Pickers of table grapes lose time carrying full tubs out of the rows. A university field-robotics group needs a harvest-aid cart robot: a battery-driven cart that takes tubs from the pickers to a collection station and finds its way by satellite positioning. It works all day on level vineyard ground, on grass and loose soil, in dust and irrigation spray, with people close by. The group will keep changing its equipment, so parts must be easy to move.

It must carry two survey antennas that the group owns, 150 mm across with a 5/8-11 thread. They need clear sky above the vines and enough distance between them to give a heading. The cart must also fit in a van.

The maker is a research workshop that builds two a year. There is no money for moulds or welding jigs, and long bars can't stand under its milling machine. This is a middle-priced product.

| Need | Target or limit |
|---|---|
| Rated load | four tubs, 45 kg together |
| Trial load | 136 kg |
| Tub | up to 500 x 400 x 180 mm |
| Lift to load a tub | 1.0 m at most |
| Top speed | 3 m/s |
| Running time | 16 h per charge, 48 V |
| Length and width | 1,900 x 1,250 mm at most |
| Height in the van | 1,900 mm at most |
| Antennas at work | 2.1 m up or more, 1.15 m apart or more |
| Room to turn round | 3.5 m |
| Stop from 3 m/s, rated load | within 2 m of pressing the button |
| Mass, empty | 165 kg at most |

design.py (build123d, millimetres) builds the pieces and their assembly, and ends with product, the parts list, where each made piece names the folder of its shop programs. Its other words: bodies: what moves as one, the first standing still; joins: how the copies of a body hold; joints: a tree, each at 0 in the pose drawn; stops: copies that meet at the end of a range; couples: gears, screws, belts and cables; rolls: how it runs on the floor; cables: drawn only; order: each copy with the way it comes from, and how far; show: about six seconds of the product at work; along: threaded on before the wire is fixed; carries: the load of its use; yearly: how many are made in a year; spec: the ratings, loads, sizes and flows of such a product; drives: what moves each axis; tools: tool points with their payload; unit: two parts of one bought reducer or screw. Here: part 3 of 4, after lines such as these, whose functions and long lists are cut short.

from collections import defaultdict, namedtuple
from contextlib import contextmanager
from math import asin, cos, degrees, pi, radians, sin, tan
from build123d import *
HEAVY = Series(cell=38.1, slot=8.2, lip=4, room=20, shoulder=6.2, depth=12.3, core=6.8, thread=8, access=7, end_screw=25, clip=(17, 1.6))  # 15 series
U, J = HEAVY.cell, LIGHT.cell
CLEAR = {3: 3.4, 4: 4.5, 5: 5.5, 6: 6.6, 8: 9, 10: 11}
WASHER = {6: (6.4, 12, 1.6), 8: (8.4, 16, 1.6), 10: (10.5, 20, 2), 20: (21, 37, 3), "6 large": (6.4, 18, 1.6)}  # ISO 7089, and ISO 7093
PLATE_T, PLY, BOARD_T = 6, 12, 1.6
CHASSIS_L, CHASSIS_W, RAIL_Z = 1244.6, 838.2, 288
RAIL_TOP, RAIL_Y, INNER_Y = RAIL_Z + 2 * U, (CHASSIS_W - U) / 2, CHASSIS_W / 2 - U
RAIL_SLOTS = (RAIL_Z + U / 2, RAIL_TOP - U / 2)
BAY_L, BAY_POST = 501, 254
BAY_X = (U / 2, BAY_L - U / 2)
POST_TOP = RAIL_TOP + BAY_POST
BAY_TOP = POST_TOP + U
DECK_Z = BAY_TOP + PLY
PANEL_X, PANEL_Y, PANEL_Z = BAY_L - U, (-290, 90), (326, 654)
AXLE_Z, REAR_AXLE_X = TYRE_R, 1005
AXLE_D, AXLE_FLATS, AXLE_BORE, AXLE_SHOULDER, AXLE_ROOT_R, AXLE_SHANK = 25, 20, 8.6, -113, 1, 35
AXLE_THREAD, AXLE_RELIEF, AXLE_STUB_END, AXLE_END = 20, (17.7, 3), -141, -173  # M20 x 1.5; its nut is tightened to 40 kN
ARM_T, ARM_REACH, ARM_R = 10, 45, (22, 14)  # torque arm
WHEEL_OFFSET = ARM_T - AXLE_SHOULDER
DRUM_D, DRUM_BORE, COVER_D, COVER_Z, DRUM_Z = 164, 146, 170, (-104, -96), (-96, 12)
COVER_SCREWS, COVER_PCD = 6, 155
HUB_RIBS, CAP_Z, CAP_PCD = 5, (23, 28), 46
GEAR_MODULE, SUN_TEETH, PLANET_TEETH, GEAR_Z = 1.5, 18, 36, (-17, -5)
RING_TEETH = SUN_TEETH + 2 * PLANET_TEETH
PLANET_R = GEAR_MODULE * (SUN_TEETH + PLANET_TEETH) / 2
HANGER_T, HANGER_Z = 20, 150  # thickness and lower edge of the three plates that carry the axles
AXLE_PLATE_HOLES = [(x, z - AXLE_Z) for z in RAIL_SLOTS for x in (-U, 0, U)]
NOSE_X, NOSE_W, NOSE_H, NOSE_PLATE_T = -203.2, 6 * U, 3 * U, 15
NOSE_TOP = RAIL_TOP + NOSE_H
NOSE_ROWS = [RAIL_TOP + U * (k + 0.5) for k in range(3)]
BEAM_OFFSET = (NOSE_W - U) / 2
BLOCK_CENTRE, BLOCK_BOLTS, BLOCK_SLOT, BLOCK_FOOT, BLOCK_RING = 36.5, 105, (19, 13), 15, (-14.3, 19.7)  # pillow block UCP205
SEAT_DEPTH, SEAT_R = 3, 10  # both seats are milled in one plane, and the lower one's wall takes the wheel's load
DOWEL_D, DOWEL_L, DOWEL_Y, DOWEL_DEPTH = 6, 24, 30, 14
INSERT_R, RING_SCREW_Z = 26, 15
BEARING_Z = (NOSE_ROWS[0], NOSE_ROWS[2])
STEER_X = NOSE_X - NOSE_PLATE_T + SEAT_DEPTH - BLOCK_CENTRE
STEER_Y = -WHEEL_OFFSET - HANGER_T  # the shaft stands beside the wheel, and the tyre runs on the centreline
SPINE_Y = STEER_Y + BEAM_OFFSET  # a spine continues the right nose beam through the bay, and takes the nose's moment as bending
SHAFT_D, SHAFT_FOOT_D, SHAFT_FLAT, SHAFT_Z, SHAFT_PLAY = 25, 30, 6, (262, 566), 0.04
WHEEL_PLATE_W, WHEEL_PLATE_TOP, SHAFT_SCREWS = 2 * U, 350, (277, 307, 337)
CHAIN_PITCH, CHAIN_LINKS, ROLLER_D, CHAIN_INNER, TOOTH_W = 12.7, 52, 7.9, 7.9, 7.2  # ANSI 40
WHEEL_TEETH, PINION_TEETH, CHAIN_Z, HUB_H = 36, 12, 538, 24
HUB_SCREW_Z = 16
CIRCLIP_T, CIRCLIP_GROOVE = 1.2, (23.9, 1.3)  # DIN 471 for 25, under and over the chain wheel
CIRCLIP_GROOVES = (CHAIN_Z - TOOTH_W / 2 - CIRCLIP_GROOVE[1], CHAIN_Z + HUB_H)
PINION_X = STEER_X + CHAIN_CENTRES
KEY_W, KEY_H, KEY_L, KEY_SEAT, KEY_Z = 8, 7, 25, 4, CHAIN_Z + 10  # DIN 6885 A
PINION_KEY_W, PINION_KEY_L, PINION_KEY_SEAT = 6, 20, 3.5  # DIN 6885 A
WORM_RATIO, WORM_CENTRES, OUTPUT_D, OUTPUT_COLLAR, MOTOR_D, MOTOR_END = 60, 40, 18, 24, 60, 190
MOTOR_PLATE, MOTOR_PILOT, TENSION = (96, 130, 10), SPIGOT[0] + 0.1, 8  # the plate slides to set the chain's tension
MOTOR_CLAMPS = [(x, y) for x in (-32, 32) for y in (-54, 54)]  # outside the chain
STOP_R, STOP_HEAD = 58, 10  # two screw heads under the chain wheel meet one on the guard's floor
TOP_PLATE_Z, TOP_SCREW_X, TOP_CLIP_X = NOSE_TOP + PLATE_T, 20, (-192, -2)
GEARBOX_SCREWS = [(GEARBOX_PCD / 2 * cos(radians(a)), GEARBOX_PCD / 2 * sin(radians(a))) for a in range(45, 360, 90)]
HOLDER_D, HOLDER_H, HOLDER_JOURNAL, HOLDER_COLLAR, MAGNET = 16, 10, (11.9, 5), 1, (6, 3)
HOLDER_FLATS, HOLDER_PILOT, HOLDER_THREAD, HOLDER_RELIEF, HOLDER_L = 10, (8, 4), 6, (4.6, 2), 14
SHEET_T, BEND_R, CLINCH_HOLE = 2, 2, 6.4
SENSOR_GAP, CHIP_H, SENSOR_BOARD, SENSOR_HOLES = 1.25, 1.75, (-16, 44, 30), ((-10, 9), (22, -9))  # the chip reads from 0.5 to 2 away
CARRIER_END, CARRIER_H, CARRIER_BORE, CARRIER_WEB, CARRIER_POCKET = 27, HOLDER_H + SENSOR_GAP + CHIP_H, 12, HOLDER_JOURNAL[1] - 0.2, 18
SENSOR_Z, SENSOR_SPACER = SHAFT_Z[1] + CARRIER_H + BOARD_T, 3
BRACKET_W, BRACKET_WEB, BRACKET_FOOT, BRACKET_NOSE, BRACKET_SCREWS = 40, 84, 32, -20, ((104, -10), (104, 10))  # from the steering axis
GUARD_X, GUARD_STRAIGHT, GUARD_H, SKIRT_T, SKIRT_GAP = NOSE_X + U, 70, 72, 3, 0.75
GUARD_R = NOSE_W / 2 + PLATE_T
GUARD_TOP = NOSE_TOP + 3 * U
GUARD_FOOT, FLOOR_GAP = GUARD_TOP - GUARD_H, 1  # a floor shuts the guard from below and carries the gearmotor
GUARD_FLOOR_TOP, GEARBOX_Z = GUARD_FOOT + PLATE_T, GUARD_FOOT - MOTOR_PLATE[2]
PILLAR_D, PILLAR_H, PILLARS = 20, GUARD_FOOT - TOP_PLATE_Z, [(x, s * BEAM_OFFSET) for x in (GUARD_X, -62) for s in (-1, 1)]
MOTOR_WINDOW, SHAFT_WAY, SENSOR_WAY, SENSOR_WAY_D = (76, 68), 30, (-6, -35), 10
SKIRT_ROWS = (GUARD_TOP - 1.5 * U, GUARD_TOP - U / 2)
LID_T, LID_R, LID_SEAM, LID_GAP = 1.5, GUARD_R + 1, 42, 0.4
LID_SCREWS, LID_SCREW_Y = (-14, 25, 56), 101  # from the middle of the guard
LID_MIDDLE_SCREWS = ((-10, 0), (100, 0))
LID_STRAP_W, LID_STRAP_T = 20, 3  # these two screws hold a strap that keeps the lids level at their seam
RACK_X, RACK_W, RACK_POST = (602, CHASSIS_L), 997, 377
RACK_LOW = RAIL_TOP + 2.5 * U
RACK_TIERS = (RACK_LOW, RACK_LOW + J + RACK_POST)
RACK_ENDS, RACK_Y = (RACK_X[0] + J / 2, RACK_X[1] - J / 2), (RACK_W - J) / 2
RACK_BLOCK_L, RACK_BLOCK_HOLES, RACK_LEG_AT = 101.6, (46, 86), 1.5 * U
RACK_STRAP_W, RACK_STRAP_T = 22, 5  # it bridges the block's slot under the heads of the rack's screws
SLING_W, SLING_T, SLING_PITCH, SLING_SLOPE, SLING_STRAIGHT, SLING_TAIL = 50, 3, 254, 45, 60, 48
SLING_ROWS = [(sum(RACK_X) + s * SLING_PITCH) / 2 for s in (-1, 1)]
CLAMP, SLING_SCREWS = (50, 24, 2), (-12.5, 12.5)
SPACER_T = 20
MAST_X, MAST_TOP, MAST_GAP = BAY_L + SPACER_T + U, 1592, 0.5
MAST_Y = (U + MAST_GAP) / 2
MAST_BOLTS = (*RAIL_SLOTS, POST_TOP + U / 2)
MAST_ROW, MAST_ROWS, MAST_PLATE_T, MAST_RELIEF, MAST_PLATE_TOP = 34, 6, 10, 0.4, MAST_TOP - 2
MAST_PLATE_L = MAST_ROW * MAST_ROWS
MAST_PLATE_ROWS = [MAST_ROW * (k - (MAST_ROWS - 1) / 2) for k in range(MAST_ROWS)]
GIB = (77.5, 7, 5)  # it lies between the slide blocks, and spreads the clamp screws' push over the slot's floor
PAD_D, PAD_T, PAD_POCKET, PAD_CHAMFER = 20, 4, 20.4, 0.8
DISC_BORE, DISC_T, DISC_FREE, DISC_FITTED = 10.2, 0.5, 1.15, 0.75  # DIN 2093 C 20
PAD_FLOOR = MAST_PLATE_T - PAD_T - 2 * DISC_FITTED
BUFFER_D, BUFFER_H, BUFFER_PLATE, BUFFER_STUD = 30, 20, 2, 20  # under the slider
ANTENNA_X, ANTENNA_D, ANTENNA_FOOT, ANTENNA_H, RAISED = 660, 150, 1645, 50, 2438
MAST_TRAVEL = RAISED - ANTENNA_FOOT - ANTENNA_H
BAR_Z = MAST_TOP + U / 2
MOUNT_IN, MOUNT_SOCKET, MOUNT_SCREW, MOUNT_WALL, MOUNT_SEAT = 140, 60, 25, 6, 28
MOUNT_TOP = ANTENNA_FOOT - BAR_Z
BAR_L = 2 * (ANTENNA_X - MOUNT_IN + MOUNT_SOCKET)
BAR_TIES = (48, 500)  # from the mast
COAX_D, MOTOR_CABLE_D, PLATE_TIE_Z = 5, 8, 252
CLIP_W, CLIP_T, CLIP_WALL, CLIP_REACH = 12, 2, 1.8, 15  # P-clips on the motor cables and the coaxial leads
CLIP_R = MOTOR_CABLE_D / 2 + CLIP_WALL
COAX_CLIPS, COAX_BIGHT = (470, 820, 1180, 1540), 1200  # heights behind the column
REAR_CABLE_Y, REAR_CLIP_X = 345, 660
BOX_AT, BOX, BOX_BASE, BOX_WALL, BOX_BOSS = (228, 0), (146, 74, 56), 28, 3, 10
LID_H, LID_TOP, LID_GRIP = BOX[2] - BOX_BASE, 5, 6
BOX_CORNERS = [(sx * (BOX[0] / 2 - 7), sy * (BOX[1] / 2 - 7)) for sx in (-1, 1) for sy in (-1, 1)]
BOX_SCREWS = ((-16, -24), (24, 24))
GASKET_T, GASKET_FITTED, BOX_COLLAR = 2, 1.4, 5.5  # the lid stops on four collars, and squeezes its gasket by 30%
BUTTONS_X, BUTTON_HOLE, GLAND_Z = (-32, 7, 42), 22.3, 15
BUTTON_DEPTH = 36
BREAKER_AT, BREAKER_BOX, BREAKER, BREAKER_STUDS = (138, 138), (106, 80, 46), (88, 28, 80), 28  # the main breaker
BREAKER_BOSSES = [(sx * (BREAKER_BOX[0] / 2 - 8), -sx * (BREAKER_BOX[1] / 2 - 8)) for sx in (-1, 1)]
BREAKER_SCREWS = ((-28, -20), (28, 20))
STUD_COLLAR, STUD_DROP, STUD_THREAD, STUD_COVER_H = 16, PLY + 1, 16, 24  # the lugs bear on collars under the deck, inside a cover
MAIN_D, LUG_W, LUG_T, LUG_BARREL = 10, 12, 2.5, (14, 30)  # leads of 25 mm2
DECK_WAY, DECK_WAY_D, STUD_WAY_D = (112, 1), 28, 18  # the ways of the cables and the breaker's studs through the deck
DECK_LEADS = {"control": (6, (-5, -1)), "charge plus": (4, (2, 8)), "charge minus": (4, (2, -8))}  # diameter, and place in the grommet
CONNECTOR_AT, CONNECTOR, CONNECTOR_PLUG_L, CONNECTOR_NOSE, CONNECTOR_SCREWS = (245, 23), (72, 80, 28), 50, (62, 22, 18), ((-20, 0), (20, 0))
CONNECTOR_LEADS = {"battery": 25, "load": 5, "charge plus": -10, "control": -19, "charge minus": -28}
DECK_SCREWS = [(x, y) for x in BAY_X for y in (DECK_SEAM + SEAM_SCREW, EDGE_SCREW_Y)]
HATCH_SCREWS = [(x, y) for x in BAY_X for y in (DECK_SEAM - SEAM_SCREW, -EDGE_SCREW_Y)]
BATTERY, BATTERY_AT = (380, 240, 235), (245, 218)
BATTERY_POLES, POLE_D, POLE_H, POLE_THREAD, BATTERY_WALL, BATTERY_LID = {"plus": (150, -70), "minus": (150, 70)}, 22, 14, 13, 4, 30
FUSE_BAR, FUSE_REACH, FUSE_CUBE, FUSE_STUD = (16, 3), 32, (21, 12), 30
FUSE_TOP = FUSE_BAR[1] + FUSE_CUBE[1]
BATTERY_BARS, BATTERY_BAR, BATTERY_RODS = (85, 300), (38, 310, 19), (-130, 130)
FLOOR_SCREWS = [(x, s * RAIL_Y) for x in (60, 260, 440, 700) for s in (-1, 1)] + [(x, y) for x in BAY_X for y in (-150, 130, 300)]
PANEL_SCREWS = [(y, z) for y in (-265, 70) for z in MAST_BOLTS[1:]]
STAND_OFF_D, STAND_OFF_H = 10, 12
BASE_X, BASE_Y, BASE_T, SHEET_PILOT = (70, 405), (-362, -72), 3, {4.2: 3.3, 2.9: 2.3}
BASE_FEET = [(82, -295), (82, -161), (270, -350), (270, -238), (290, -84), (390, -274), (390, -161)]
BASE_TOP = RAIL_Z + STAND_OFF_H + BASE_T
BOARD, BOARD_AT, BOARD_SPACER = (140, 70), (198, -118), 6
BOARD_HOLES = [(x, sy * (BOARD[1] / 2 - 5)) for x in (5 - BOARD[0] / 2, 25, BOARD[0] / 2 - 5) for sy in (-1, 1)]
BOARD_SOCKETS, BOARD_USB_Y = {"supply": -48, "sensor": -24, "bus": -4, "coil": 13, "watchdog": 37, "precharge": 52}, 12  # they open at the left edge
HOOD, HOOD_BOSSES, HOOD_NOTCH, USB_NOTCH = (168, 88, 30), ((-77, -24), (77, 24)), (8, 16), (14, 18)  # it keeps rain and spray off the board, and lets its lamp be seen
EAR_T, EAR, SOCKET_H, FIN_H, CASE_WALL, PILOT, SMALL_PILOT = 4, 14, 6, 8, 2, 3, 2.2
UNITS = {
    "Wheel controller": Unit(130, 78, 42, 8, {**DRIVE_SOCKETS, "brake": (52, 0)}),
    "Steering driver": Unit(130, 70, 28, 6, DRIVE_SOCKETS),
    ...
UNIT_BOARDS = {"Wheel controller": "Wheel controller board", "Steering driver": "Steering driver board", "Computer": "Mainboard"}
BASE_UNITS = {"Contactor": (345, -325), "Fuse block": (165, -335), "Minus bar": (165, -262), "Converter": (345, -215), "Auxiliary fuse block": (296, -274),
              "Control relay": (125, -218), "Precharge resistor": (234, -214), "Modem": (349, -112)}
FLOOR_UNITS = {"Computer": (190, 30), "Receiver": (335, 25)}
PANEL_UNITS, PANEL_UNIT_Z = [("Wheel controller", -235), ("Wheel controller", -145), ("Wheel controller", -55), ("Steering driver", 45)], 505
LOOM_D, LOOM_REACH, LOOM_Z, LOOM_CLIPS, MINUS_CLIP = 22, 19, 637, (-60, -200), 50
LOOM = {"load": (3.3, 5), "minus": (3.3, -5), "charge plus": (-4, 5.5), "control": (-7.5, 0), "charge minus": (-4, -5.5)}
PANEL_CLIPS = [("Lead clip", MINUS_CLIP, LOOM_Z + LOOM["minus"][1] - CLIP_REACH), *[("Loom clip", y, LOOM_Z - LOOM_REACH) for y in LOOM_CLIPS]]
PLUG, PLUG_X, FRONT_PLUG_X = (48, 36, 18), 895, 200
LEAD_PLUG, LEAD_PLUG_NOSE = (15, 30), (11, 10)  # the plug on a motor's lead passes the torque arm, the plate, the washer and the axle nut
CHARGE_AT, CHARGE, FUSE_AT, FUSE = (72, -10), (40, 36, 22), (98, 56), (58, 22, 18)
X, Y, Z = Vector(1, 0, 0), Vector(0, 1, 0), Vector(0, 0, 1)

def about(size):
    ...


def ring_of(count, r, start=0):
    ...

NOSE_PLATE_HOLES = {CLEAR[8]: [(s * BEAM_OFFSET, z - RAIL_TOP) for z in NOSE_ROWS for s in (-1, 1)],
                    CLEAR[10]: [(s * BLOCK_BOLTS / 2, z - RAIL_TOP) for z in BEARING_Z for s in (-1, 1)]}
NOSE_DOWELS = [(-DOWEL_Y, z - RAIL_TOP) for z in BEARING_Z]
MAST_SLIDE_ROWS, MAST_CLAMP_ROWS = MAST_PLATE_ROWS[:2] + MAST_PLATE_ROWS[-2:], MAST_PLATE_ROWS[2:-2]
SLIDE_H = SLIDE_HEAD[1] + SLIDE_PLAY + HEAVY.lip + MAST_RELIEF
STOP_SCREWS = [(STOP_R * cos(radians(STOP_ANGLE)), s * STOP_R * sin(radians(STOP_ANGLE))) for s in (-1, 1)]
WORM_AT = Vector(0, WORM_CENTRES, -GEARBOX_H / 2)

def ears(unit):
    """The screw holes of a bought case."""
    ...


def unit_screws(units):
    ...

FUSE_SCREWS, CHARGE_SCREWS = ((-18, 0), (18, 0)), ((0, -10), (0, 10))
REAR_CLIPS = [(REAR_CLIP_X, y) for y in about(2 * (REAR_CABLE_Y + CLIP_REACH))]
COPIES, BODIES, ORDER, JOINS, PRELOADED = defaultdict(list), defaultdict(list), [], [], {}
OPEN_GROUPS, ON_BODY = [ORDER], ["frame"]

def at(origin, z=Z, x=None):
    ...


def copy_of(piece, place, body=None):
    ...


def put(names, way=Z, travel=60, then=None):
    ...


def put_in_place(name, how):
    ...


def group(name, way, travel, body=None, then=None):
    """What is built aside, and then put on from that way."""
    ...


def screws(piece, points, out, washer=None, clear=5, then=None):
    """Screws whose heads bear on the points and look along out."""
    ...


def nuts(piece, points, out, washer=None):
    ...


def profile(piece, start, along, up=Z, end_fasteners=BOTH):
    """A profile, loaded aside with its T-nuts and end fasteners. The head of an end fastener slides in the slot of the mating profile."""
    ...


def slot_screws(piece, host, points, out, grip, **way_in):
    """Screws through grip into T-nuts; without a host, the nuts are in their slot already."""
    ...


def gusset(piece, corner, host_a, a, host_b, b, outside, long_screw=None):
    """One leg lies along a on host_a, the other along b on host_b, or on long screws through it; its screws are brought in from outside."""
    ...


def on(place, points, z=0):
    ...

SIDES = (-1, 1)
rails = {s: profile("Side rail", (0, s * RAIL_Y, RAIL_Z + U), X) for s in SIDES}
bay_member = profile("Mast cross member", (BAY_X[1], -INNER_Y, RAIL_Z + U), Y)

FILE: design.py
front_member = profile("Nose cross member", (U / 2, -INNER_Y, RAIL_Z + U), Y)
rear_member = profile("Cross member", (CHASSIS_L - U / 2, -INNER_Y, RAIL_Z + U), Y)
put(bay_member, -X, BAY_L + 10)
# gussets in the front corners keep the nose from twisting its cross member
CORNERS = [(s, Vector(U, s * INNER_Y, z)) for z in RAIL_SLOTS for s in SIDES]
put([copy_of("T-nut M8", at(corner + Vector(U / 2, s * HEAVY.lip), Y * -s, X)) for s, corner in CORNERS], -X, 2 * U)
put(front_member, -X, U + 10)
put(rear_member, X, U + 10)
for s, corner in CORNERS:
    gusset("Small gusset", corner, None, X, front_member, Y * -s, Z)
spine = profile("Spine", (U, SPINE_Y, RAIL_Z + U), X, end_fasteners=())
put(spine, Z, 2 * U + 10)
screws("Button screw M8x60", [Vector(BAY_L, SPINE_Y, z) for z in RAIL_SLOTS], X, washer=8)
posts = {(k, s): profile("Bay post", (x, s * RAIL_Y, RAIL_TOP), Z, Y) for k, x in enumerate(BAY_X) for s in SIDES}
put([posts[0, s] for s in SIDES], -X, U + 10)
put([posts[1, s] for s in SIDES], X, CHASSIS_L - BAY_L + U + 10)
top_rails = [profile(piece, (x, -CHASSIS_W / 2, POST_TOP + U / 2), Y) for piece, x in zip(("Bay front rail", "Bay rear rail"), BAY_X)]
put(top_rails, -Y, CHASSIS_W + 10)
for s in SIDES:
    side_rail = profile("Bay side rail", (U, s * RAIL_Y, POST_TOP + U / 2), X)
    put(side_rail, Y * s, U + 10)
    gusset("Small gusset", Vector(U, s * RAIL_Y, RAIL_TOP), rails[s], X, posts[0, s], Z, Y * s)
    gusset("Large gusset", Vector(PANEL_X, s * RAIL_Y, RAIL_TOP), rails[s], -X, posts[1, s], Z, Y * s)
    gusset("Small gusset", Vector(PANEL_X, s * RAIL_Y, POST_TOP), side_rail, -X, posts[1, s], -Z, Y * s)

# ---------------------------------------------------------------- nose and steering
STEER = Vector(STEER_X, STEER_Y, 0)
PINION = Vector(PINION_X, STEER_Y, 0)
beams = {s: profile("Nose beam", (NOSE_X, STEER_Y + s * BEAM_OFFSET, NOSE_ROWS[1]), X, end_fasteners=()) for s in SIDES}
put(list(beams.values()), -X, 60)
for s in SIDES:
    gusset("Large gusset", Vector(0, STEER_Y + s * BEAM_OFFSET, RAIL_TOP), beams[s], -X, front_member, -Z, Y * s, long_screw=60 if s > 0 else None)  # into the spine
    gusset("Large gusset", Vector(U / 2, STEER_Y + s * NOSE_W / 2, RAIL_TOP), front_member, Y * s, beams[s], Z, -X * 3)

nose_face = at((NOSE_X, STEER_Y, RAIL_TOP), -X, -Y)
with group("bearing plate", -X, 60):
    put(copy_of("Nose plate", nose_face))
    inner_rings = []
    for z in BEARING_Z:
        inner_rings.append(copy_of("Insert inner ring", Pos(STEER + Z * z), "fork"))
        put([copy_of("Pillow block", Pos(STEER + Z * z)), copy_of("Insert outer ring", Pos(STEER + Z * z)), inner_rings[-1]], -X, 30)
    screws("Hexagon bolt M10x45", on(nose_face, NOSE_PLATE_HOLES[CLEAR[10]], NOSE_PLATE_T - SEAT_DEPTH + BLOCK_FOOT), -X, washer=10)
    nuts("Nut M10", on(nose_face, NOSE_PLATE_HOLES[CLEAR[10]]), X, washer=10)
    dowels = put([copy_of("Dowel 6x24", at(p, -X)) for p in on(nose_face, NOSE_DOWELS)], X, DOWEL_L + 5)
    JOINS += [[dowel, "Nose plate-1", "press"] for dowel in dowels]
screws("Button screw M8x35", on(nose_face, NOSE_PLATE_HOLES[CLEAR[8]], NOSE_PLATE_T), -X)

nose_top, guard_floor, gearmotor = Pos(0, STEER_Y, NOSE_TOP), Pos(0, STEER_Y, GUARD_FOOT), Pos(PINION + Z * GEARBOX_Z)
put(copy_of("Nose top", nose_top))
for s in SIDES:
    slot_screws("Button screw M6x16", beams[s], on(nose_top, [(TOP_SCREW_X, s * BEAM_OFFSET)]), Z, PLATE_T)
clips = on(nose_top, [(x, -BEAM_OFFSET) for x in TOP_CLIP_X])
put([copy_of("Cable clip M6", Pos(p + Z * PLATE_T)) for p in clips], Z, 20)
slot_screws("Button screw M6x20", beams[-1], clips, Z, PLATE_T + CLIP_T, washer=6)
put([copy_of("Pillar", Pos(p)) for p in on(nose_top, PILLARS, PLATE_T)])

with group("steering drive", Z, 60, then=X * -400):
    put(copy_of("Motor plate", gearmotor))
    put([copy_of("Gearmotor case", gearmotor), copy_of("Gearmotor stator", gearmotor), copy_of("Gearmotor output", gearmotor, "pinion"),
         copy_of("Gearmotor rotor", gearmotor, "worm")], -Z, 70)
    screws("Button screw M6x20", on(gearmotor, GEARBOX_SCREWS, MOTOR_PLATE[2]), Z)
    put(copy_of("Pinion key", at(PINION + Y * (OUTPUT_D / 2 - PINION_KEY_SEAT) + Z * KEY_Z, Y, Z), "pinion"), Y, 10)
    put(copy_of("Pinion", Pos(PINION + Z * CHAIN_Z), "pinion"), Z, 40)
    put(copy_of("Set screw M6x8", at(PINION - Y * (OUTPUT_D / 2 + 8) + Z * (CHAIN_Z + HUB_SCREW_Z), -Y), "pinion"), -Y, 15)
    put(copy_of("Guard floor", guard_floor))
    screws("Button screw M8x16", on(Pos(PINION + Z * GUARD_FLOOR_TOP), MOTOR_CLAMPS), Z, washer=8)
    screws("Cap screw M6x16", [STEER + X * STOP_R + Z * GUARD_FLOOR_TOP], Z)
    nuts("Nut M6", [STEER + X * STOP_R + Z * GUARD_FOOT], -Z)
    put(copy_of("Sensor grommet", guard_floor * Pos(*SENSOR_WAY)), Z, 15)
for s in SIDES:
    slot_screws("Button screw M8x60", beams[s], on(nose_top, [p for p in PILLARS if p[1] * s > 0]), Z, GUARD_FLOOR_TOP - NOSE_TOP, washer=8)


def torque_arm(centre, out):
    put(copy_of("Torque arm", at(centre - out * WHEEL_OFFSET, out, Z.cross(out))), out, 10)
    screws("Countersunk screw M8x25", [centre + out * AXLE_SHOULDER + Z * ARM_REACH], out)


def hanger(centre, out):
    return at(centre - out * WHEEL_OFFSET, -out, out.cross(Z))


WHEELS = {"front": (Vector(STEER_X, 0, AXLE_Z), Y, "fork"), "left": (Vector(REAR_AXLE_X, -INNER_Y - WHEEL_OFFSET, AXLE_Z), -Y, "frame"),
          "right": (Vector(REAR_AXLE_X, INNER_Y + WHEEL_OFFSET, AXLE_Z), Y, "frame")}
with group("shaft and wheel plate", -Z, 220, "fork"):
    put(copy_of("Steering shaft", Pos(STEER)))
    put(copy_of("Wheel plate", hanger(*WHEELS["front"][:2])), Y, 20)
    screws("Cap screw M8x30", [Vector(STEER_X, -WHEEL_OFFSET, z) for z in SHAFT_SCREWS], Y)
    torque_arm(*WHEELS["front"][:2])
put([copy_of("Set screw M6x6", at(STEER - X * ((SHAFT_D - SHAFT_PLAY) / 2 + 6) + Z * (z + RING_SCREW_Z), -X), "fork") for z in BEARING_Z], -X, 15)
put_in_place(copy_of("Circlip", Pos(STEER + Z * (CHAIN_Z - TOOTH_W / 2 - CIRCLIP_T)), "fork"), "opened")
put(copy_of("Shaft key", at(STEER + Y * (SHAFT_D / 2 - KEY_SEAT) + Z * KEY_Z, Y, Z), "fork"), Y, 10)
with group("chain wheel", Z, 55, "fork"):
    put(copy_of("Chain wheel", Pos(STEER + Z * CHAIN_Z)))
    screws("Cap screw M6x8", on(Pos(STEER + Z * CHAIN_Z), STOP_SCREWS, -TOOTH_W / 2), -Z)
put_in_place(copy_of("Circlip", Pos(STEER + Z * CIRCLIP_GROOVES[1]), "fork"), "opened")
put(copy_of("Set screw M6x12", at(STEER - Y * ((SHAFT_D - SHAFT_PLAY) / 2 + 12) + Z * (CHAIN_Z + HUB_SCREW_Z), -Y), "fork"), -Y, 20)
put_in_place(copy_of("Chain", Pos(STEER + Z * CHAIN_Z)), "wound")  # laid on open, and closed by its connecting link

shaft_end, sensor = Pos(STEER + Z * SHAFT_Z[1]), at(STEER + Z * SENSOR_Z, -Z, X)
put(copy_of("Sensor carrier", shaft_end), Z, 20)
holder = put(copy_of("Magnet holder", shaft_end, "fork"), Z, HOLDER_L + CARRIER_H + 5)[0]
magnet = put(copy_of("Magnet", shaft_end * Pos(0, 0, HOLDER_H - MAGNET[1]), "fork"), Z, 10)[0]
JOINS.append([magnet, holder, "glue"])
put(copy_of("Sensor board", sensor), Z, 10)
put([copy_of("Sensor spacer", Pos(p)) for p in on(sensor, SENSOR_HOLES)], Z, 10)
put(copy_of("Sensor bracket", Pos(STEER + Z * GUARD_FLOOR_TOP)), Z, 70)
screws("Cap screw M3x16", on(sensor, SENSOR_HOLES, -SENSOR_SPACER - SHEET_T), Z)
screws("Button screw M6x10", on(Pos(STEER + Z * GUARD_FLOOR_TOP), BRACKET_SCREWS, SHEET_T), Z, washer="6 large")

# ---------------------------------------------------------------- chain guard
GUARD = Vector(GUARD_X, STEER_Y, GUARD_TOP)
for s, piece in zip(SIDES, ("Left lid angle", "Right lid angle")):
    face = GUARD + Y * (s * NOSE_W / 2)
    put(copy_of("Joining plate", at(face - Z * 4 * U, Y * s, X * -s)), Y * s, 20)
    slot_screws("Button screw M8x16", beams[s], [face + X * x - Z * 3.5 * U for x in about(U)], Y * s, PLATE_T)
    with group(piece.lower(), Z, 40):
        angle = put(copy_of(piece, Pos(face)))[0]
        clinched = put([copy_of("Clinch nut M5", at(GUARD + Vector(x, s * LID_SCREW_Y, -SHEET_T), -Z)) for x in LID_SCREWS], -Z, 5)
        JOINS += [[n, angle, "press"] for n in clinched]
put(copy_of("Guard skirt", Pos(GUARD - Z * GUARD_H)), -X, 200)
put(copy_of("Guard skirt", at(GUARD - Z * GUARD_H, Z, -X)), X, 240, then=Z * 200)
for s in SIDES:
    bolts = [Vector(GUARD_X + x, STEER_Y, z) for z in SKIRT_ROWS for x in about(U)]
    screws("Button screw M8x25", [p + Y * s * (GUARD_R + SKIRT_T) for p in bolts], Y * s, washer=8)
    nuts("Nut M8", [p + Y * s * (NOSE_W / 2 - SHEET_T * (p.Z > SKIRT_ROWS[0])) for p in bolts], Y * -s)
with group("lids", Z, 15):
    put(copy_of("Lid strap", Pos(GUARD - Z * LID_STRAP_T)))
    put([copy_of("Front lid", Pos(GUARD)), copy_of("Rear lid", Pos(GUARD))], Z, 15)
    screws("Button screw M4x6", on(Pos(GUARD), LID_MIDDLE_SCREWS, LID_T), Z)
screws("Button screw M5x8", [GUARD + Vector(x, s * LID_SCREW_Y, LID_T) for x in LID_SCREWS for s in SIDES], Z)

# ---------------------------------------------------------------- wheels
HUB_FIXED = ["Hub axle", "Hub stator", "Hub winding", "Hall board", "Planet carrier", "Cover bearing inner ring", "Shell bearing inner ring", "Rotor bearing inner ring"]
HUB_TURNING = ["Tyre", "Rim", "Hub shell", "Hub cover", "Hub cap", "Ring gear", "Axle seal", "Cover bearing outer ring", "Shell bearing outer ring"]
HUB_ROTOR = ["Hub rotor", "Hub magnets", "Rotor bearing outer ring"]
JOINTS, COUPLES, DRIVES = [], [], []
for k, (side, (centre, out, carrier)) in enumerate(WHEELS.items(), 1):
    if carrier == "frame":
        with group(f"{side} axle plate", -out, 20):
            put(copy_of("Axle plate", hanger(centre, out)))
            torque_arm(centre, out)
        slot_screws("Button screw M8x30", rails[round(out.Y)], on(hanger(centre, out), AXLE_PLATE_HOLES), -out, HANGER_T)
    hub, wheel, rotor = at(centre, out, Z), f"{side} wheel", f"{side} rotor"
    parts = [copy_of(piece, hub, body) for pieces, body in ((HUB_FIXED, carrier), (HUB_TURNING, wheel), (HUB_ROTOR, rotor)) for piece in pieces]
    parts += [copy_of("Hub cover screw", at(p, -out), wheel) for p in on(hub, ring_of(COVER_SCREWS, COVER_PCD / 2), COVER_Z[0])]
    parts += [copy_of("Hub cap screw", at(p, out), wheel) for p in on(hub, ring_of(HUB_RIBS, CAP_PCD / 2), CAP_Z[1])]
    JOINTS += [{"name": wheel, "type": "hinge", "on": carrier, "moves": wheel, "at": list(centre), "axis": [0, -1, 0]},
               {"name": rotor, "type": "hinge", "on": carrier, "moves": rotor, "at": list(centre + out * -26), "axis": [0, -1, 0]}]
    for n, p in enumerate(on(hub, ring_of(3, PLANET_R), GEAR_Z[0]), 1):
        planet = f"{side} planet {n}"
        parts.append(copy_of("Planet gear", at(p, out), planet))
        JOINTS.append({"name": planet, "type": "hinge", "on": carrier, "moves": planet, "at": list(p + out * 6), "axis": [0, -1, 0]})
        COUPLES.append({"follows": planet, "drive": wheel, "ratio": RING_TEETH / PLANET_TEETH, "between": [parts[-1], f"Ring gear-{k}"], "unit": True})
    COUPLES.append({"follows": rotor, "drive": planet, "ratio": -PLANET_TEETH / SUN_TEETH, "between": [f"Hub rotor-{k}", parts[-1]], "unit": True})
    # 1 kW at 161 rpm, which is 3 m/s; it is braked electrically only
    DRIVES.append({"joint": wheel, "by": [f"Hub stator-{k}", f"Hub magnets-{k}"], "rated": 59, "peak": 90, "speed": 966, "brake": False})
    put(parts, out, 120)
    ON_BODY.append(carrier)
    nuts("Axle nut M20", [centre - out * (WHEEL_OFFSET + HANGER_T)], -out, washer=20)
    ON_BODY.pop()

# ---------------------------------------------------------------- rack
BLOCK_Y = CHASSIS_W / 2
for s in SIDES:
    face = Vector(RACK_X[0] - U, s * BLOCK_Y, RAIL_TOP - U)
    with group(f"rack hanger {s + 2}", Y * s, 120):
        put(copy_of("Joining plate", at(face, Y * s, X * -s)))
        put(profile("Rack block", (RACK_X[0] - U / 2, s * BLOCK_Y, RACK_LOW), Y * -s, end_fasteners=()), Y * -s, 20)
        screws("Button screw M8x25", [Vector(RACK_X[0] - U / 2, s * (BLOCK_Y + PLATE_T), RACK_LOW)], Y * s)
    slot_screws("Button screw M8x16", rails[s], [face + X * x + Z * U / 2 for x in about(U)], Y * s, PLATE_T)
    leg = Vector(CHASSIS_L + U / 2, s * (BLOCK_Y - RACK_LEG_AT), RAIL_Z)
    put(profile("Rack leg", leg, Z, Y), X, 20)
    slot_screws("Button screw M8x50", rear_member, [Vector(CHASSIS_L, leg.Y, z) for z in RAIL_SLOTS], X, U, washer=8)
    put(profile("Rack block", (leg.X, s * BLOCK_Y, RACK_LOW), Y * -s, end_fasteners=()), Y * s, RACK_BLOCK_L)

with group("rack", Z, 80):
    cross = {(e, t): profile("Rack cross rail", (x, -RACK_W / 2, z), Y) for e, x in enumerate(RACK_ENDS) for t, z in enumerate(RACK_TIERS)}
    put(list(cross.values()))
    lengthwise = {}
    for s in (0, -1, 1):
        lengthwise.update({(s, t): profile("Rack side rail", (RACK_X[0] + J, s * RACK_Y, z), X) for t, z in enumerate(RACK_TIERS)})
        put([lengthwise[s, t] for t in (0, 1)], Y * (s or 1), J + 10 if s else RACK_W / 2 + J)
    for e, inward in enumerate((X, -X)):
        for s in SIDES:
            foot = Vector(RACK_ENDS[e], s * RACK_Y, RACK_LOW + J / 2)
            post, head = profile("Rack post", foot, Z, Y), foot + Z * RACK_POST
            put(post, Y * s, J + 10)
            gusset("Rack gusset", head + inward * J / 2, lengthwise[s, 1], inward, post, -Z, Y * s)
            gusset("Rack gusset", head - Y * s * J / 2, cross[e, 1], Y * -s, post, -Z, -inward)
            if e:
                gusset("Rack gusset", foot - Y * s * J / 2, cross[e, 0], Y * -s, post, Z, -inward)
    slings = {}
    for t, z in enumerate(RACK_TIERS):
        slings[z], xs = put([copy_of("Sling", Pos(x, 0, z + J / 2)) for x in SLING_ROWS], Z, 130), [row + x for row in SLING_ROWS for x in SLING_SCREWS]
        # screwed to the middle rail, each span keeps its length whatever its neighbour carries
        slot_screws("Button screw M6x10", lengthwise[0, t], [Vector(x, 0, z + J / 2) for x in xs], Z, SLING_T, washer="6 large")
        for s in SIDES:
            put([copy_of("Sling clamp", at((x, s * (RACK_W / 2 + SLING_T), z), Y * s, X)) for x in SLING_ROWS], Y * s, 10)
            slot_screws("Button screw M6x12", lengthwise[s, t], [Vector(x, s * RACK_W / 2, z) for x in xs], Y * s, SLING_T + CLAMP[2], washer="6 large")
for e, out in enumerate((-X, X)):
    put([copy_of("Rack strap", at(Vector(RACK_X[e], s * (BLOCK_Y - sum(RACK_BLOCK_HOLES) / 2), RACK_LOW) + out * U, out, Y)) for s in SIDES], out, 15)
    slot_screws("Cap screw M6x50", cross[e, 0], [Vector(RACK_X[e], s * (BLOCK_Y - y), RACK_LOW) for s in SIDES for y in RACK_BLOCK_HOLES], out, U + RACK_STRAP_T)

# ---------------------------------------------------------------- floor and mast
put(copy_of("Floor", at((0, 0, RAIL_Z), -Z, X)), -Z, 20)
under = {rails[-1]: [], rails[1]: [], front_member: [], bay_member: []}
for x, y in FLOOR_SCREWS:
    under[rails[1 if y > 0 else -1] if abs(y) == RAIL_Y else front_member if x < U else bay_member].append(Vector(x, y, RAIL_Z))
for host, points in under.items():
    slot_screws("Countersunk screw M6x20", host, points, -Z, PLY)

column = profile("Mast column", (MAST_X, MAST_Y, RAIL_Z), Z, X)
put(column, Z, 400)
put([copy_of("Mast spacer", at((BAY_L, MAST_Y, z), X, Y)) for z in MAST_BOLTS], Y, 45)
slot_screws("Button screw M8x70", column, [Vector(MAST_X - U, MAST_Y, z) for z in MAST_BOLTS], -X, U + SPACER_T, washer=8)
coax_clips = [Vector(MAST_X - U / 2, MAST_Y + U / 2, z) for z in COAX_CLIPS]
put([copy_of("Coax clip", at(p, Y, Z)) for p in coax_clips], Y, 20)
slot_screws("Button screw M6x12", column, coax_clips, Y, CLIP_T)

ANTENNAS = {s: Vector(MAST_X + s * ANTENNA_X, -MAST_Y, ANTENNA_FOOT) for s in SIDES}
STOP_SCREW = Vector(MAST_X - U, -MAST_Y, MAST_PLATE_TOP - MAST_PLATE_L - WASHER[8][1] / 2 - MAST_TRAVEL)
with group("mast slider", -Y, 60, "mast"):
    slider = profile("Mast slider", (MAST_X, -MAST_Y, RAIL_Z + BUFFER_H), Z, X, end_fasteners=())
    put(slider)
    for x in about(U):
        put([copy_of(piece, Pos(MAST_X + x, -MAST_Y, RAIL_Z + BUFFER_H)) for piece in ("Buffer", "Buffer stud")], -Z, BUFFER_STUD + 5)
    slot_screws("Cap screw M8x12", slider, [STOP_SCREW], -X, 0, washer=8)
    stop_washer = f"Washer M8-{len(COPIES['Washer M8'])}"
for s in SIDES:
    plate = at((MAST_X + s * (U + MAST_PLATE_T), 0, MAST_PLATE_TOP - MAST_PLATE_L / 2), X * -s, Z * s)
    with group(f"mast guide {s + 2}", Z, MAST_PLATE_L + 40):
        put(copy_of("Mast plate", plate))
        middles = [(sum(pair) / 2, -MAST_Y) for pair in (MAST_SLIDE_ROWS[:2], MAST_SLIDE_ROWS[2:])]
        put([copy_of("Slide block", at(p, X * s, Z)) for p in on(plate, middles, MAST_PLATE_T - MAST_RELIEF + SLIDE_H)], X * -s, 10)
        screws("Button screw M4x20", on(plate, [(x, -MAST_Y) for x in MAST_SLIDE_ROWS]), X * s)
        springs, pad, gib = (plate * Pos(0, -MAST_Y, z) for z in (PAD_FLOOR + DISC_FITTED, MAST_PLATE_T - PAD_T, MAST_PLATE_T + HEAVY.depth - GIB[2]))
        for piece, place in (("Disc spring", springs * Rot(180, 0, 0)), ("Disc spring", springs), ("Friction pad", pad), ("Mast gib", gib)):
            put(copy_of(piece, place), X * -s, 15)
    slot_screws("Button screw M8x20", column, on(plate, [(x, MAST_Y) for x in MAST_PLATE_ROWS], MAST_PLATE_T), X * s, MAST_PLATE_T)
    # they press the gibs on the floors of the slider's slots
    screws("Button screw M8x20", on(plate, [(x, -MAST_Y) for x in MAST_CLAMP_ROWS], MAST_PLATE_T + HEAVY.depth - GIB[2] - 20), X * s)

JOINS.append([put_in_place(copy_of("Plate tie", Pos(STEER_X, STEER_Y + (HANGER_T - MOTOR_CABLE_D) / 2 - 0.5, PLATE_TIE_Z), "fork"), "tied"), "Wheel plate-1", "tie"])

# ---------------------------------------------------------------- electrics
UNIT_PLACES = {}


def mount_unit(piece, place, out, travel, screw="Tapping screw 4.2x13"):
    parts = [copy_of(name, place) for name in (piece, UNIT_BOARDS.get(piece)) if name]
    UNIT_PLACES[put(parts, out, travel)[0]] = place
    screws(screw, on(place, ears(UNITS[piece]), EAR_T), out)


with group("controller panel", -X, 70, then=Z * 360):
    put(copy_of("Panel", at((PANEL_X, 0, 0), -X, Z)))
    for piece, y in PANEL_UNITS:
        mount_unit(piece, at((PANEL_X - PLY, y, PANEL_UNIT_Z), -X, Z), -X, 20)
    put([copy_of(piece, at((PANEL_X - PLY, y, z), -X, -Y)) for piece, y, z in PANEL_CLIPS], -X, 20)
    screws("Tapping screw 4.2x13", [Vector(PANEL_X - PLY - CLIP_T, y, z) for _, y, z in PANEL_CLIPS], -X)
for host, z in zip((bay_member, top_rails[1]), MAST_BOLTS[1:]):
    slot_screws("Countersunk screw M6x20", host, [Vector(PANEL_X, *p) for p in PANEL_SCREWS if p[1] == z], -X, PLY, clear=60, then=Z * 360)
put([copy_of("Stand-off", Pos(x, y, RAIL_Z)) for x, y in BASE_FEET + unit_screws(FLOOR_UNITS)], Z, 20)
for piece, (x, y) in FLOOR_UNITS.items():
    mount_unit(piece, Pos(x, y, RAIL_Z + STAND_OFF_H), Z, 60, "Tapping screw 4.2x25")
board = Pos(*BOARD_AT, BASE_TOP + BOARD_SPACER)
with group("base plate", Z, 125, then=Y * -420):
    put(copy_of("Base plate", Pos(0, 0, BASE_TOP - BASE_T)))
    for piece, (x, y) in BASE_UNITS.items():
        mount_unit(piece, Pos(x, y, BASE_TOP), Z, 60)
    put([copy_of("Board spacer", Pos(p)) for p in on(board, BOARD_HOLES, -BOARD_SPACER)], Z, 20)
    put(copy_of("Interface board", board), Z, 20)
    screws("Tapping screw 2.9x16", on(board, BOARD_HOLES, BOARD_T), Z)
    put(copy_of("Board hood", at((*BOARD_AT, BASE_TOP + HOOD[2]), -Z, X)), Z, 40)
    screws("Tapping screw 4.2x38", on(board, HOOD_BOSSES, HOOD[2] - BOARD_SPACER), Z)
screws("Tapping screw 4.2x25", on(Pos(0, 0, BASE_TOP), BASE_FEET), Z)

battery, bar_top = Pos(*BATTERY_AT, RAIL_Z), RAIL_Z + BATTERY[2] + BATTERY_BAR[2]
poles = {name: battery * at((*xy, BATTERY[2] + POLE_H), Z, -X) for name, xy in BATTERY_POLES.items()}
lugs = {"plus": poles["plus"] * Pos(0, FUSE_REACH, FUSE_TOP), "minus": poles["minus"]}
with group("battery", Z, 380):  # it goes in with its poles fused and covered
    pack = put([copy_of(piece, battery) for piece in ("Battery", "Battery cells", "Protection board")])[0]
    put(copy_of("Fuse holder", poles["plus"]), Z, 20)
    put(copy_of("Terminal fuse", poles["plus"] * Pos(0, FUSE_REACH, FUSE_BAR[1])), Z, FUSE_STUD)
    put([copy_of("Cable lug", place) for place in lugs.values()], Z, 20)
    screws("Button screw M8x16", [poles["plus"].position + Z * FUSE_BAR[1], poles["minus"].position + Z * LUG_T], Z, washer=8)
    nuts("Nut M8", [lugs["plus"].position + Z * LUG_T], Z, washer=8)
    boots = put([copy_of("Plus boot", poles["plus"]), copy_of("Minus boot", poles["minus"])], Z, POLE_H + FUSE_STUD + 5)
    JOINS += [[boot, pack, "press"] for boot in boots]
put([copy_of("Battery bar", Pos(x, BATTERY_AT[1], RAIL_Z + BATTERY[2])) for x in BATTERY_BARS], Z, 40)
studs = [Vector(x, BATTERY_AT[1] + y, 0) for x in BATTERY_BARS for y in BATTERY_RODS]
screws("Threaded rod M8x295", [p + Z * (bar_top + 14.5) for p in studs], Z)
nuts("Nut M8", [p + Z * (RAIL_Z - PLY) for p in studs], -Z, washer=8)
nuts("Nut M8", [p + Z * bar_top for p in studs], Z, washer=8)
PLUGS = {}
for s, host, foot, out, inward in ((0, spine, Vector(FRONT_PLUG_X, SPINE_Y, RAIL_TOP), Z, -Y), *[(s, rails[s], Vector(PLUG_X, s * RAIL_Y, RAIL_Z), -Z, Y * -s) for s in SIDES]):
    PLUGS[s] = foot + out * PLUG[2] / 2
    put(copy_of("Motor plug", at(foot, out, inward.cross(out))), out, 20)
    slot_screws("Button screw M6x16", host, [foot], out, PLATE_T)
    put(copy_of("Lead plug", at(PLUGS[s] + inward * PLUG[1] / 2, inward)), inward, 20)
put([copy_of("Cable clip M4", at((x, y, RAIL_Z), Z, X * -s)) for s, (x, y) in zip(SIDES, REAR_CLIPS)], Z, 20)
screws("Tapping screw 4.2x13", on(Pos(0, 0, RAIL_Z), REAR_CLIPS, CLIP_T), Z)

box, breaker, charge, fuse = (Pos(*xy, DECK_Z) for xy in (BOX_AT, BREAKER_AT, CHARGE_AT, FUSE_AT))
connector = at((*CONNECTOR_AT, BAY_TOP), -Z, Y)
gland, BOX_TOP = Vector(BOX_AT[0] - BOX[0] / 2, BOX_AT[1], DECK_Z + GLAND_Z), DECK_Z + BOX[2]
with group("deck", Z, 40):
    put(copy_of("Deck", Pos(0, 0, BAY_TOP)))
    put(copy_of("Deck grommet", Pos(*DECK_WAY, BAY_TOP)), Z, 20)
    with group("button box", Z, 20):
        put(copy_of("Button box", box))
        put(copy_of("Cable gland", at(gland, -X, Y)), -X, 15)
        nuts("Gland nut", [gland + X * BOX_WALL], X)
    screws("Tapping screw 4.2x13", on(box, BOX_SCREWS, BOX_WALL), Z)
    put(copy_of("Lid gasket", box * Pos(0, 0, BOX_BASE - GASKET_FITTED)), Z, 10)
    with group("button lid", Z, 20):
        put(copy_of("Button lid", at((*BOX_AT, BOX_TOP), -Z, X)))
        buttons = on(box, [(x, 0) for x in BUTTONS_X], BOX[2])
        put([copy_of(piece, Pos(p)) for piece, p in zip(("Stop button", "Off button", "Start button"), buttons)], Z, BUTTON_DEPTH + 5)
        put([copy_of("Button nut", at(p - Z * LID_TOP, -Z, Y)) for p in buttons], -Z, BUTTON_DEPTH)
    screws("Tapping screw 2.9x16", on(box, BOX_CORNERS, BOX_BASE + LID_GRIP), Z)
    breaker_studs = on(breaker, [(x, 0) for x in about(2 * BREAKER_STUDS)])
    put([copy_of("Breaker", breaker), copy_of("Breaker gasket", breaker), *[copy_of("Breaker stud", Pos(p)) for p in breaker_studs]], Z, 40)
    put([copy_of("Charge socket", charge), copy_of("Charge cap", charge), copy_of("Charge fuse", fuse)], Z, 30)
    for place, holes in ((breaker, BREAKER_SCREWS), (charge, CHARGE_SCREWS), (fuse, FUSE_SCREWS)):
        screws("Tapping screw 4.2x13", on(place, holes, EAR_T), Z)
    put([copy_of("Cable lug", at(p - Z * STUD_DROP, -Z, X)) for p in breaker_studs], -Z, 20)
    nuts("Nut M8", [p - Z * (STUD_DROP + LUG_T) for p in breaker_studs], -Z, washer=8)
    put(copy_of("Breaker cover", at((*BREAKER_AT, DECK_Z + BREAKER_BOX[2]), -Z, X)), Z, 90)
    put(copy_of("Stud cover", breaker * Pos(0, 0, -PLY - STUD_COVER_H)), -Z, 30)
    screws("Tapping screw 4.2x50", on(breaker, BREAKER_BOSSES, -PLY - STUD_COVER_H), -Z)
    put(copy_of("Deck socket", connector), -Z, 20)
    screws("Tapping screw 4.2x13", on(connector, CONNECTOR_SCREWS, EAR_T), -Z, clear=CONNECTOR[2])
put(copy_of("Deck plug", connector * Pos(0, CONNECTOR[1] / 2, CONNECTOR[2] / 2)), X, CONNECTOR_NOSE[1] + 10, then=Vector(0, -520, -110))
put(copy_of("Hatch", Pos(0, 0, BAY_TOP)), Z, 40)
for host, x in zip(top_rails, BAY_X):
    slot_screws("Countersunk screw M6x20", host, [Vector(*p, BAY_TOP) for p in DECK_SCREWS + HATCH_SCREWS if p[0] == x], Z, PLY)

# ---------------------------------------------------------------- crossbar and antennas
ON_BODY.append("mast")
slider_ends = [Vector(MAST_X + x, -MAST_Y, MAST_TOP + HEAVY.lip) for x in about(U)]
put([copy_of("End clip M8", at(p, Z, X)) for p in slider_ends], Z, 10)
screws(f"Button screw M8x{HEAVY.end_screw}", [p + Z * HEAVY.clip[1] for p in slider_ends], Z)
bar = profile("Crossbar", (MAST_X - BAR_L / 2, -MAST_Y, BAR_Z), X)
put(bar, X, BAR_L / 2 + 2 * U)
for s, foot in ANTENNAS.items():
    with group(f"antenna {s + 2}", X * s, MOUNT_SOCKET + 10):
        put(copy_of("Antenna mount", at(foot - Z * MOUNT_TOP, Z, X * s)))
        put([copy_of(piece, Pos(foot)) for piece in ("Antenna base", "Antenna element", "Antenna radome")], Z, 20)
        put(copy_of("Antenna bolt", at(foot - Z * MOUNT_SEAT, -Z)), -Z, 90)
    slot_screws("Button screw M8x16", bar, [Vector(foot.X - s * (MOUNT_IN - MOUNT_SCREW), -MAST_Y, MAST_TOP + U)], Z, MOUNT_WALL)
    JOINS += [[put_in_place(copy_of("Bar tie", at((MAST_X + s * x, -MAST_Y + COAX_D / 2 + 0.2, BAR_Z), X, Y)), "tied"), bar, "tie"] for x in BAR_TIES]
ON_BODY.pop()

# ================================================================ cables
# 48 V from the battery, 150 A, in leads of 25 mm2: terminal fuse on the plus pole (150 A), deck connector, breaker (125 A), auxiliary fuse block,
#   contactor, fuse block (150 A); it returns by the minus bar. All loads together take 81 A at the drives' rating, and 124 A with all four at their peak.
#   Ways 1 to 3 (40 A, 6 mm2): wheel controllers, 25 A rated and 38 A at the peak. Each feeds its hub motor and reads its Hall board by one cable with a plug.
#   Way 4 (10 A): steering driver, 5 A rated and 9 A at the peak, with one cable to the gearmotor. Way 5 (1 A, slow): precharge.
# 48 V control, 3 A, from the auxiliary fuse block: stop button, off button and start button in a row, to the converter and the control relay's coil.
#   The coil returns through the watchdog relay on the interface board, so the start button is held for the two seconds that the board needs to wake.
#   The control relay's first contact then bridges the start button.
#   Its second feeds the board's precharge relay, which charges the four drivers' 8 mF through the resistor of 33 ohms, to 90% in a second.
#   A timer opens that relay after 2 s: a shorted bus puts 220 J into the resistor, 6 K, and is then cut off.
#   Its third is closed at rest, and lies on the wheel controllers' brake inputs.
# 12 V from the converter, 10 A: computer, receiver, modem and interface board.
#   The board closes the contactor (0.7 A) once the drivers report a charged bus. Its watchdog relay stays closed only while its controller sends pulses.
#   These end on a fault, on a bus that doesn't charge, and when the computer falls silent for 0.1 s under way; 0.1 s later the control relay drops.
#   It drops as well if the controller hangs, or the board, the converter, their fuse or the watchdog's lead fails. Only the start button brings it back.
# 5 V from the interface board, 0.2 A: angle sensor, on I2C. The board joins the computer's USB to the CAN bus of the four drivers.
# 58 V from the charge socket, 20 A in 4 mm2: a fuse of 25 A at the socket, and one of 30 A in the auxiliary fuse block, behind the breaker.
# The receiver feeds both antennas through their coaxial leads. There are no fans.
# The leads of 12 V, 5 V, control, coil, watchdog, brake, bus and motors are cables of several cores, each drawn as one
CABLES = []
RED, BLACK, GREY = "#b3261e rubber", "black rubber", "light grey rubber"


def cable(d, finish, *corners, widest=8):
    """A run through corners, rounded as widely as it has room, up to so many diameters; a corner on a moving body is (body, point)."""
    bodies = [c[0] if isinstance(c[0] if isinstance(c, tuple) else 0, str) else "frame" for c in corners]
    points = [Vector(c if body == "frame" else c[1]) for c, body in zip(corners, bodies)]
    legs = [b - a for a, b in zip(points, points[1:])]
    ways = [leg.normalized() for leg in legs]
    reach = [0, *(tan(radians(a.get_angle(b)) / 2) for a, b in zip(ways, ways[1:])), 0]
    room = [(leg.length - 0.5) / max(a + b, 1e-6) for leg, a, b in zip(legs, reach, reach[1:])]
    through = [(bodies[0], points[0], ways[0])]
    for k in range(1, len(legs)):
        run = min(room[k - 1], room[k], widest * d) * reach[k]
        through += [(bodies[k], points[k] - ways[k - 1] * run, ways[k - 1]), (bodies[k], points[k] + ways[k] * run, ways[k])]
    through.append((bodies[-1], points[-1], ways[-1]))
    through = [a for a, b in zip(through, through[1:]) if (a[1] - b[1]).length > 1 or a is through[0]] + through[-1:]
    if (through[0][1] - through[1][1]).length < 1:
        del through[1]
    CABLES.append({"d": d, "finish": finish, "through": [[body, [round(v, 1) for v in p], [round(v, 3) for v in way]] for body, p, way in through]})


def socket(unit, name, stand_off):
    """A socket's mouth, and the corner that far in front of it."""
    spec = UNITS[unit.rpartition("-")[0]]
    return [on(UNIT_PLACES[unit], [spec.sockets[name]], spec.height + SOCKET_H + z)[0] for z in (0, stand_off)]


def rising(mouth, z):
    return [Vector(mouth), Vector(Vector(mouth).X, Vector(mouth).Y, z)]


def up_from(unit, name, z):
    return rising(socket(f"{unit}-1", name, 0)[0], z)


def board_socket(name, z, beside=0):
    mouth = on(board, [(BOARD_SOCKETS[name] + beside, -BOARD[1] / 2)], BOARD_T + 3.5)[0]
    return [mouth, *rising(mouth - Y * 30, z)]


def connector_lead(name, way, stand_off):
    """Where a lead leaves the socket (way 1) or the plug (way -1), and the corner that far from there."""
    end = CONNECTOR[1] / 2 + CONNECTOR_PLUG_L * (way < 0)
    return on(connector, [(CONNECTOR_LEADS[name], -way * (end + y)) for y in (0, stand_off)], CONNECTOR[2] / 2)


def in_loom(name, *ys):
    return [Vector(PANEL_X - PLY - CLIP_WALL - LOOM_D / 2 + LOOM[name][0], y, LOOM_Z + LOOM[name][1]) for y in ys]


def through_loom(name, turn):
    """From the deck's plug along the panel, to the corner that far past the last clip."""
    mouth, straight = connector_lead(name, -1, 20)
    return [mouth, straight, *in_loom(name, mouth.Y, LOOM_CLIPS[0] + CLIP_W, LOOM_CLIPS[-1] - CLIP_W / 2, LOOM_CLIPS[-1] - turn)]


def from_lug(place, *stand_offs):
    return on(place, [(0, LUG_BARREL[1] + y) for y in (0, *stand_offs)], MAIN_D / 2)


lug_out, lug_in = (at(p - Z * STUD_DROP, -Z, X) for p in breaker_studs)
to_plug = connector_lead("battery", -1, 0)[0]
cable(MAIN_D, RED, *from_lug(lugs["plus"], 4), *rising((lugs["plus"].position.X, to_plug.Y, lugs["plus"].position.Z + MAIN_D / 2), to_plug.Z), to_plug)
cable(MAIN_D, RED, *connector_lead("battery", 1, 39), *from_lug(lug_in, 11)[::-1])
cable(MAIN_D, RED, *from_lug(lug_out, 11), *connector_lead("load", 1, 95)[::-1])
cable(MAIN_D, RED, *through_loom("load", 74), *up_from("Auxiliary fuse block", "in", 620)[::-1], widest=4.5)
cable(MAIN_D, RED, *up_from("Auxiliary fuse block", "through", 405), *up_from("Contactor", "in", 405)[::-1])
cable(MAIN_D, RED, *up_from("Contactor", "out", 400), *up_from("Fuse block", "in", 400)[::-1])
by_panel = Vector(PANEL_X - PLY - CLIP_WALL - MAIN_D / 2, 0, LOOM_Z + LOOM["minus"][1])
cable(MAIN_D, BLACK, *from_lug(lugs["minus"], 4, 30), by_panel + Y * 120, by_panel + Y * (MINUS_CLIP + CLIP_W), by_panel + Y * (MINUS_CLIP - CLIP_W),
      *in_loom("minus", LOOM_CLIPS[0] + CLIP_W, LOOM_CLIPS[-1] - CLIP_W / 2, LOOM_CLIPS[-1] - 120), *up_from("Minus bar", "in", 585)[::-1], widest=4.5)
drivers = ["Wheel controller-1", "Wheel controller-2", "Wheel controller-3", "Steering driver-1"]
for k, driver in enumerate(drivers, 1):
    cable(6, RED, *up_from("Fuse block", f"way {k}", 440 + 15 * k), *socket(driver, "plus", 30 + 10 * k)[::-1])
    cable(6, BLACK, *up_from("Minus bar", f"way {k}", 387 + 8 * k), *socket(driver, "minus", 40 + 10 * k)[::-1])
cable(3, RED, *up_from("Auxiliary fuse block", "control", 367), (235, -243, 371), *up_from("Control relay", "supply", 371)[::-1])
cable(3, BLACK, *up_from("Minus bar", "way 6", 365), *up_from("Control relay", "minus", 365)[::-1])
cable(3, RED, *up_from("Control relay", "converter", 365), *up_from("Converter", "plus", 361)[::-1])
cable(3, BLACK, *up_from("Minus bar", "way 5", 345), (200, -232, 353), *up_from("Converter", "minus", 357)[::-1])
cable(3, GREY, *up_from("Control relay", "watchdog", 384), *board_socket("watchdog", 384)[::-1])
cable(3, RED, *up_from("Control relay", "precharge", 394), *board_socket("precharge", 394, -2)[::-1])
cable(3, RED, *board_socket("precharge", 346, 2), *up_from("Precharge resistor", "in", 346)[::-1])
cable(3, RED, *up_from("Precharge resistor", "out", 345), (173, -286, 358), *up_from("Fuse block", "way 5", 358)[::-1])
cable(3, GREY, *up_from("Control relay", "brake", 400), (200, -215, 520), *[p - Z * 2 for p in socket(drivers[0], "brake", 55)[::-1]])
for a, b in zip(drivers[:2], drivers[1:]):
    cable(3, GREY, *[p + Z * 2 for p in socket(a, "brake", 45)], *[p - Z * 2 for p in socket(b, "brake", 45)[::-1]])
cable(4, BLACK, *board_socket("coil", 387), (262, -356, 385), *up_from("Contactor", "coil", 387)[::-1])
for k, unit, z in ((2, "Receiver", 407), (3, "Modem", 365), (4, "Computer", 419)):
    cable(4, BLACK, *up_from("Converter", f"out {k}", z), *up_from(unit, "supply", z)[::-1])
cable(4, RED, *up_from("Converter", "out 1", 377), *board_socket("supply", 377)[::-1])
usb = on(board, [(-BOARD[0] / 2, BOARD_USB_Y)], BOARD_T + 6)[0]
cable(4, GREY, *up_from("Computer", "usb 1", 408), (usb.X - 40, usb.Y, 408), usb - X * 40, usb)
cable(4, GREY, *up_from("Computer", "usb 2", 397), *up_from("Receiver", "usb", 397)[::-1])
cable(5, GREY, *up_from("Computer", "net", 404), *up_from("Modem", "net", 394)[::-1])
cable(4, GREY, *board_socket("bus", 400), (250, -215, 520), *socket(drivers[0], "bus in", 70)[::-1])
for a, b in zip(drivers, drivers[1:]):
    cable(4, GREY, *socket(a, "bus out", 34), *socket(b, "bus in", 34)[::-1])

LOOSE, PLUG_END = MOTOR_CABLE_D / 2 + 0.5, PLUG[1] / 2 + LEAD_PLUG[1]
BY_PLATE, OVER_NOSE = Vector(STEER_X + 22, STEER_Y - LOOSE, 0), Vector(0, STEER_Y - BEAM_OFFSET + CLIP_REACH, TOP_PLATE_Z + CLIP_R)
cable(MOTOR_CABLE_D, BLACK, ("fork", (STEER_X, AXLE_END, AXLE_Z)), ("fork", (STEER_X, AXLE_END - 92, AXLE_Z)), ("fork", BY_PLATE + Z * 240), ("fork", BY_PLATE + Z * 325),
      (STEER_X - 30, STEER_Y - 120, 365), OVER_NOSE + X * (STEER_X - 35), OVER_NOSE + X * 70, PLUGS[0] - Y * (PLUG_END + 40), PLUGS[0] - Y * PLUG_END)
cable(MOTOR_CABLE_D, BLACK, PLUGS[0] + X * PLUG[0] / 2, PLUGS[0] + X * 80, *socket(drivers[2], "motor", 100)[::-1])
for s in SIDES:
    end, lane = Vector(REAR_AXLE_X, s * (INNER_Y + WHEEL_OFFSET + AXLE_END), AXLE_Z), PLUGS[s]
    cable(MOTOR_CABLE_D, BLACK, end, end - Y * s * 42, lane - Y * s * (PLUG_END + 50), lane - Y * s * PLUG_END)
    run = [lane - X * PLUG[0] / 2, lane - X * 85, (785, s * REAR_CABLE_Y, lane.Z), *[(x, s * REAR_CABLE_Y, RAIL_Z + CLIP_R) for x in (750, 560)]]
    over = [(520, -345, RAIL_TOP + 14), (430, -345, RAIL_TOP + 14)] if s < 0 else [(BAY_L + 10, 310, RAIL_TOP + 12), (BAY_L + 10, -315, RAIL_TOP + 12), (425, -315, RAIL_TOP + 30)]
    cable(MOTOR_CABLE_D, BLACK, *run, *over, *socket(drivers[s > 0], "motor", 75 if s < 0 else 100)[::-1])
motor_end = gearmotor.position + WORM_AT + X * MOTOR_END
cable(6, BLACK, motor_end, motor_end + X * 50, *socket(drivers[3], "motor", 90)[::-1])
sensor_plug = STEER + Vector(SENSOR_BOARD[1], 0, SENSOR_Z - BOARD_T - 2)
down = on(guard_floor, [SENSOR_WAY])[0]
cable(3, BLACK, sensor_plug, sensor_plug + X * 10, sensor_plug + Vector(28, -28, 0), (down.X, down.Y, sensor_plug.Z), down - Z * 24, down + Vector(130, 0, -24), *board_socket("sensor", 380)[::-1])

control, plus, minus = (Vector(DECK_WAY) + Vector(place) for _, place in DECK_LEADS.values())
UNDER_DECK = BAY_TOP - 36
cable(6, BLACK, gland + X * 8, gland - X * 23, control + Z * (gland.Z + 5), control + Z * UNDER_DECK, *connector_lead("control", 1, 25)[::-1], widest=3)
cable(6, BLACK, *through_loom("control", 32), (150, -222, 600), *up_from("Control relay", "buttons", 420)[::-1], widest=4)
cable(2, RED, gland + X * 8, gland + Vector(20, 0, -1), *rising(buttons[0] - Z * BUTTON_DEPTH - X * 4, DECK_Z + 6)[::-1])
for a, b in zip(buttons, buttons[1:]):
    cable(2, RED, *rising(a - Z * BUTTON_DEPTH + X * 4, DECK_Z + 10), *rising(b - Z * BUTTON_DEPTH - X * 4, DECK_Z + 10)[::-1])
for button, s in zip(buttons[1:], SIDES):  # to the relay's first contact and to its coil
    cable(2, BLACK, *rising(button - Z * BUTTON_DEPTH + Y * 5 * s, DECK_Z + 7), (button.X - 25, 15 * s, DECK_Z + 7), gland + Vector(28, 14 * s, -4), gland + X * 17, gland + X * 8)
charge_rear, fuse_rear, fuse_side = on(charge, [(CHARGE[0] / 2, 0)], 13)[0], on(fuse, [(FUSE[0] / 2, 0)], 10)[0], on(fuse, [(0, -FUSE[1] / 2)], 10)[0]
cable(4, RED, charge_rear + Y * 12, charge_rear + Vector(19, 12, 0), fuse_side - Y * 16, fuse_side)
cable(4, RED, fuse_rear, fuse_rear + X * 18, (fuse_rear.X + 18, plus.Y + 2, DECK_Z + 34), plus + Z * (DECK_Z + 26), plus + Z * (UNDER_DECK - 8), *connector_lead("charge plus", 1, 35)[::-1])
cable(4, BLACK, charge_rear + Y * 3, minus + Z * charge_rear.Z, minus + Z * (UNDER_DECK + 12), *connector_lead("charge minus", 1, 20)[::-1], widest=3)
cable(4, RED, *through_loom("charge plus", 54), *up_from("Auxiliary fuse block", "charge", 620)[::-1])
cable(4, BLACK, *through_loom("charge minus", 45), *up_from("Minus bar", "way 7", 590)[::-1], widest=4)
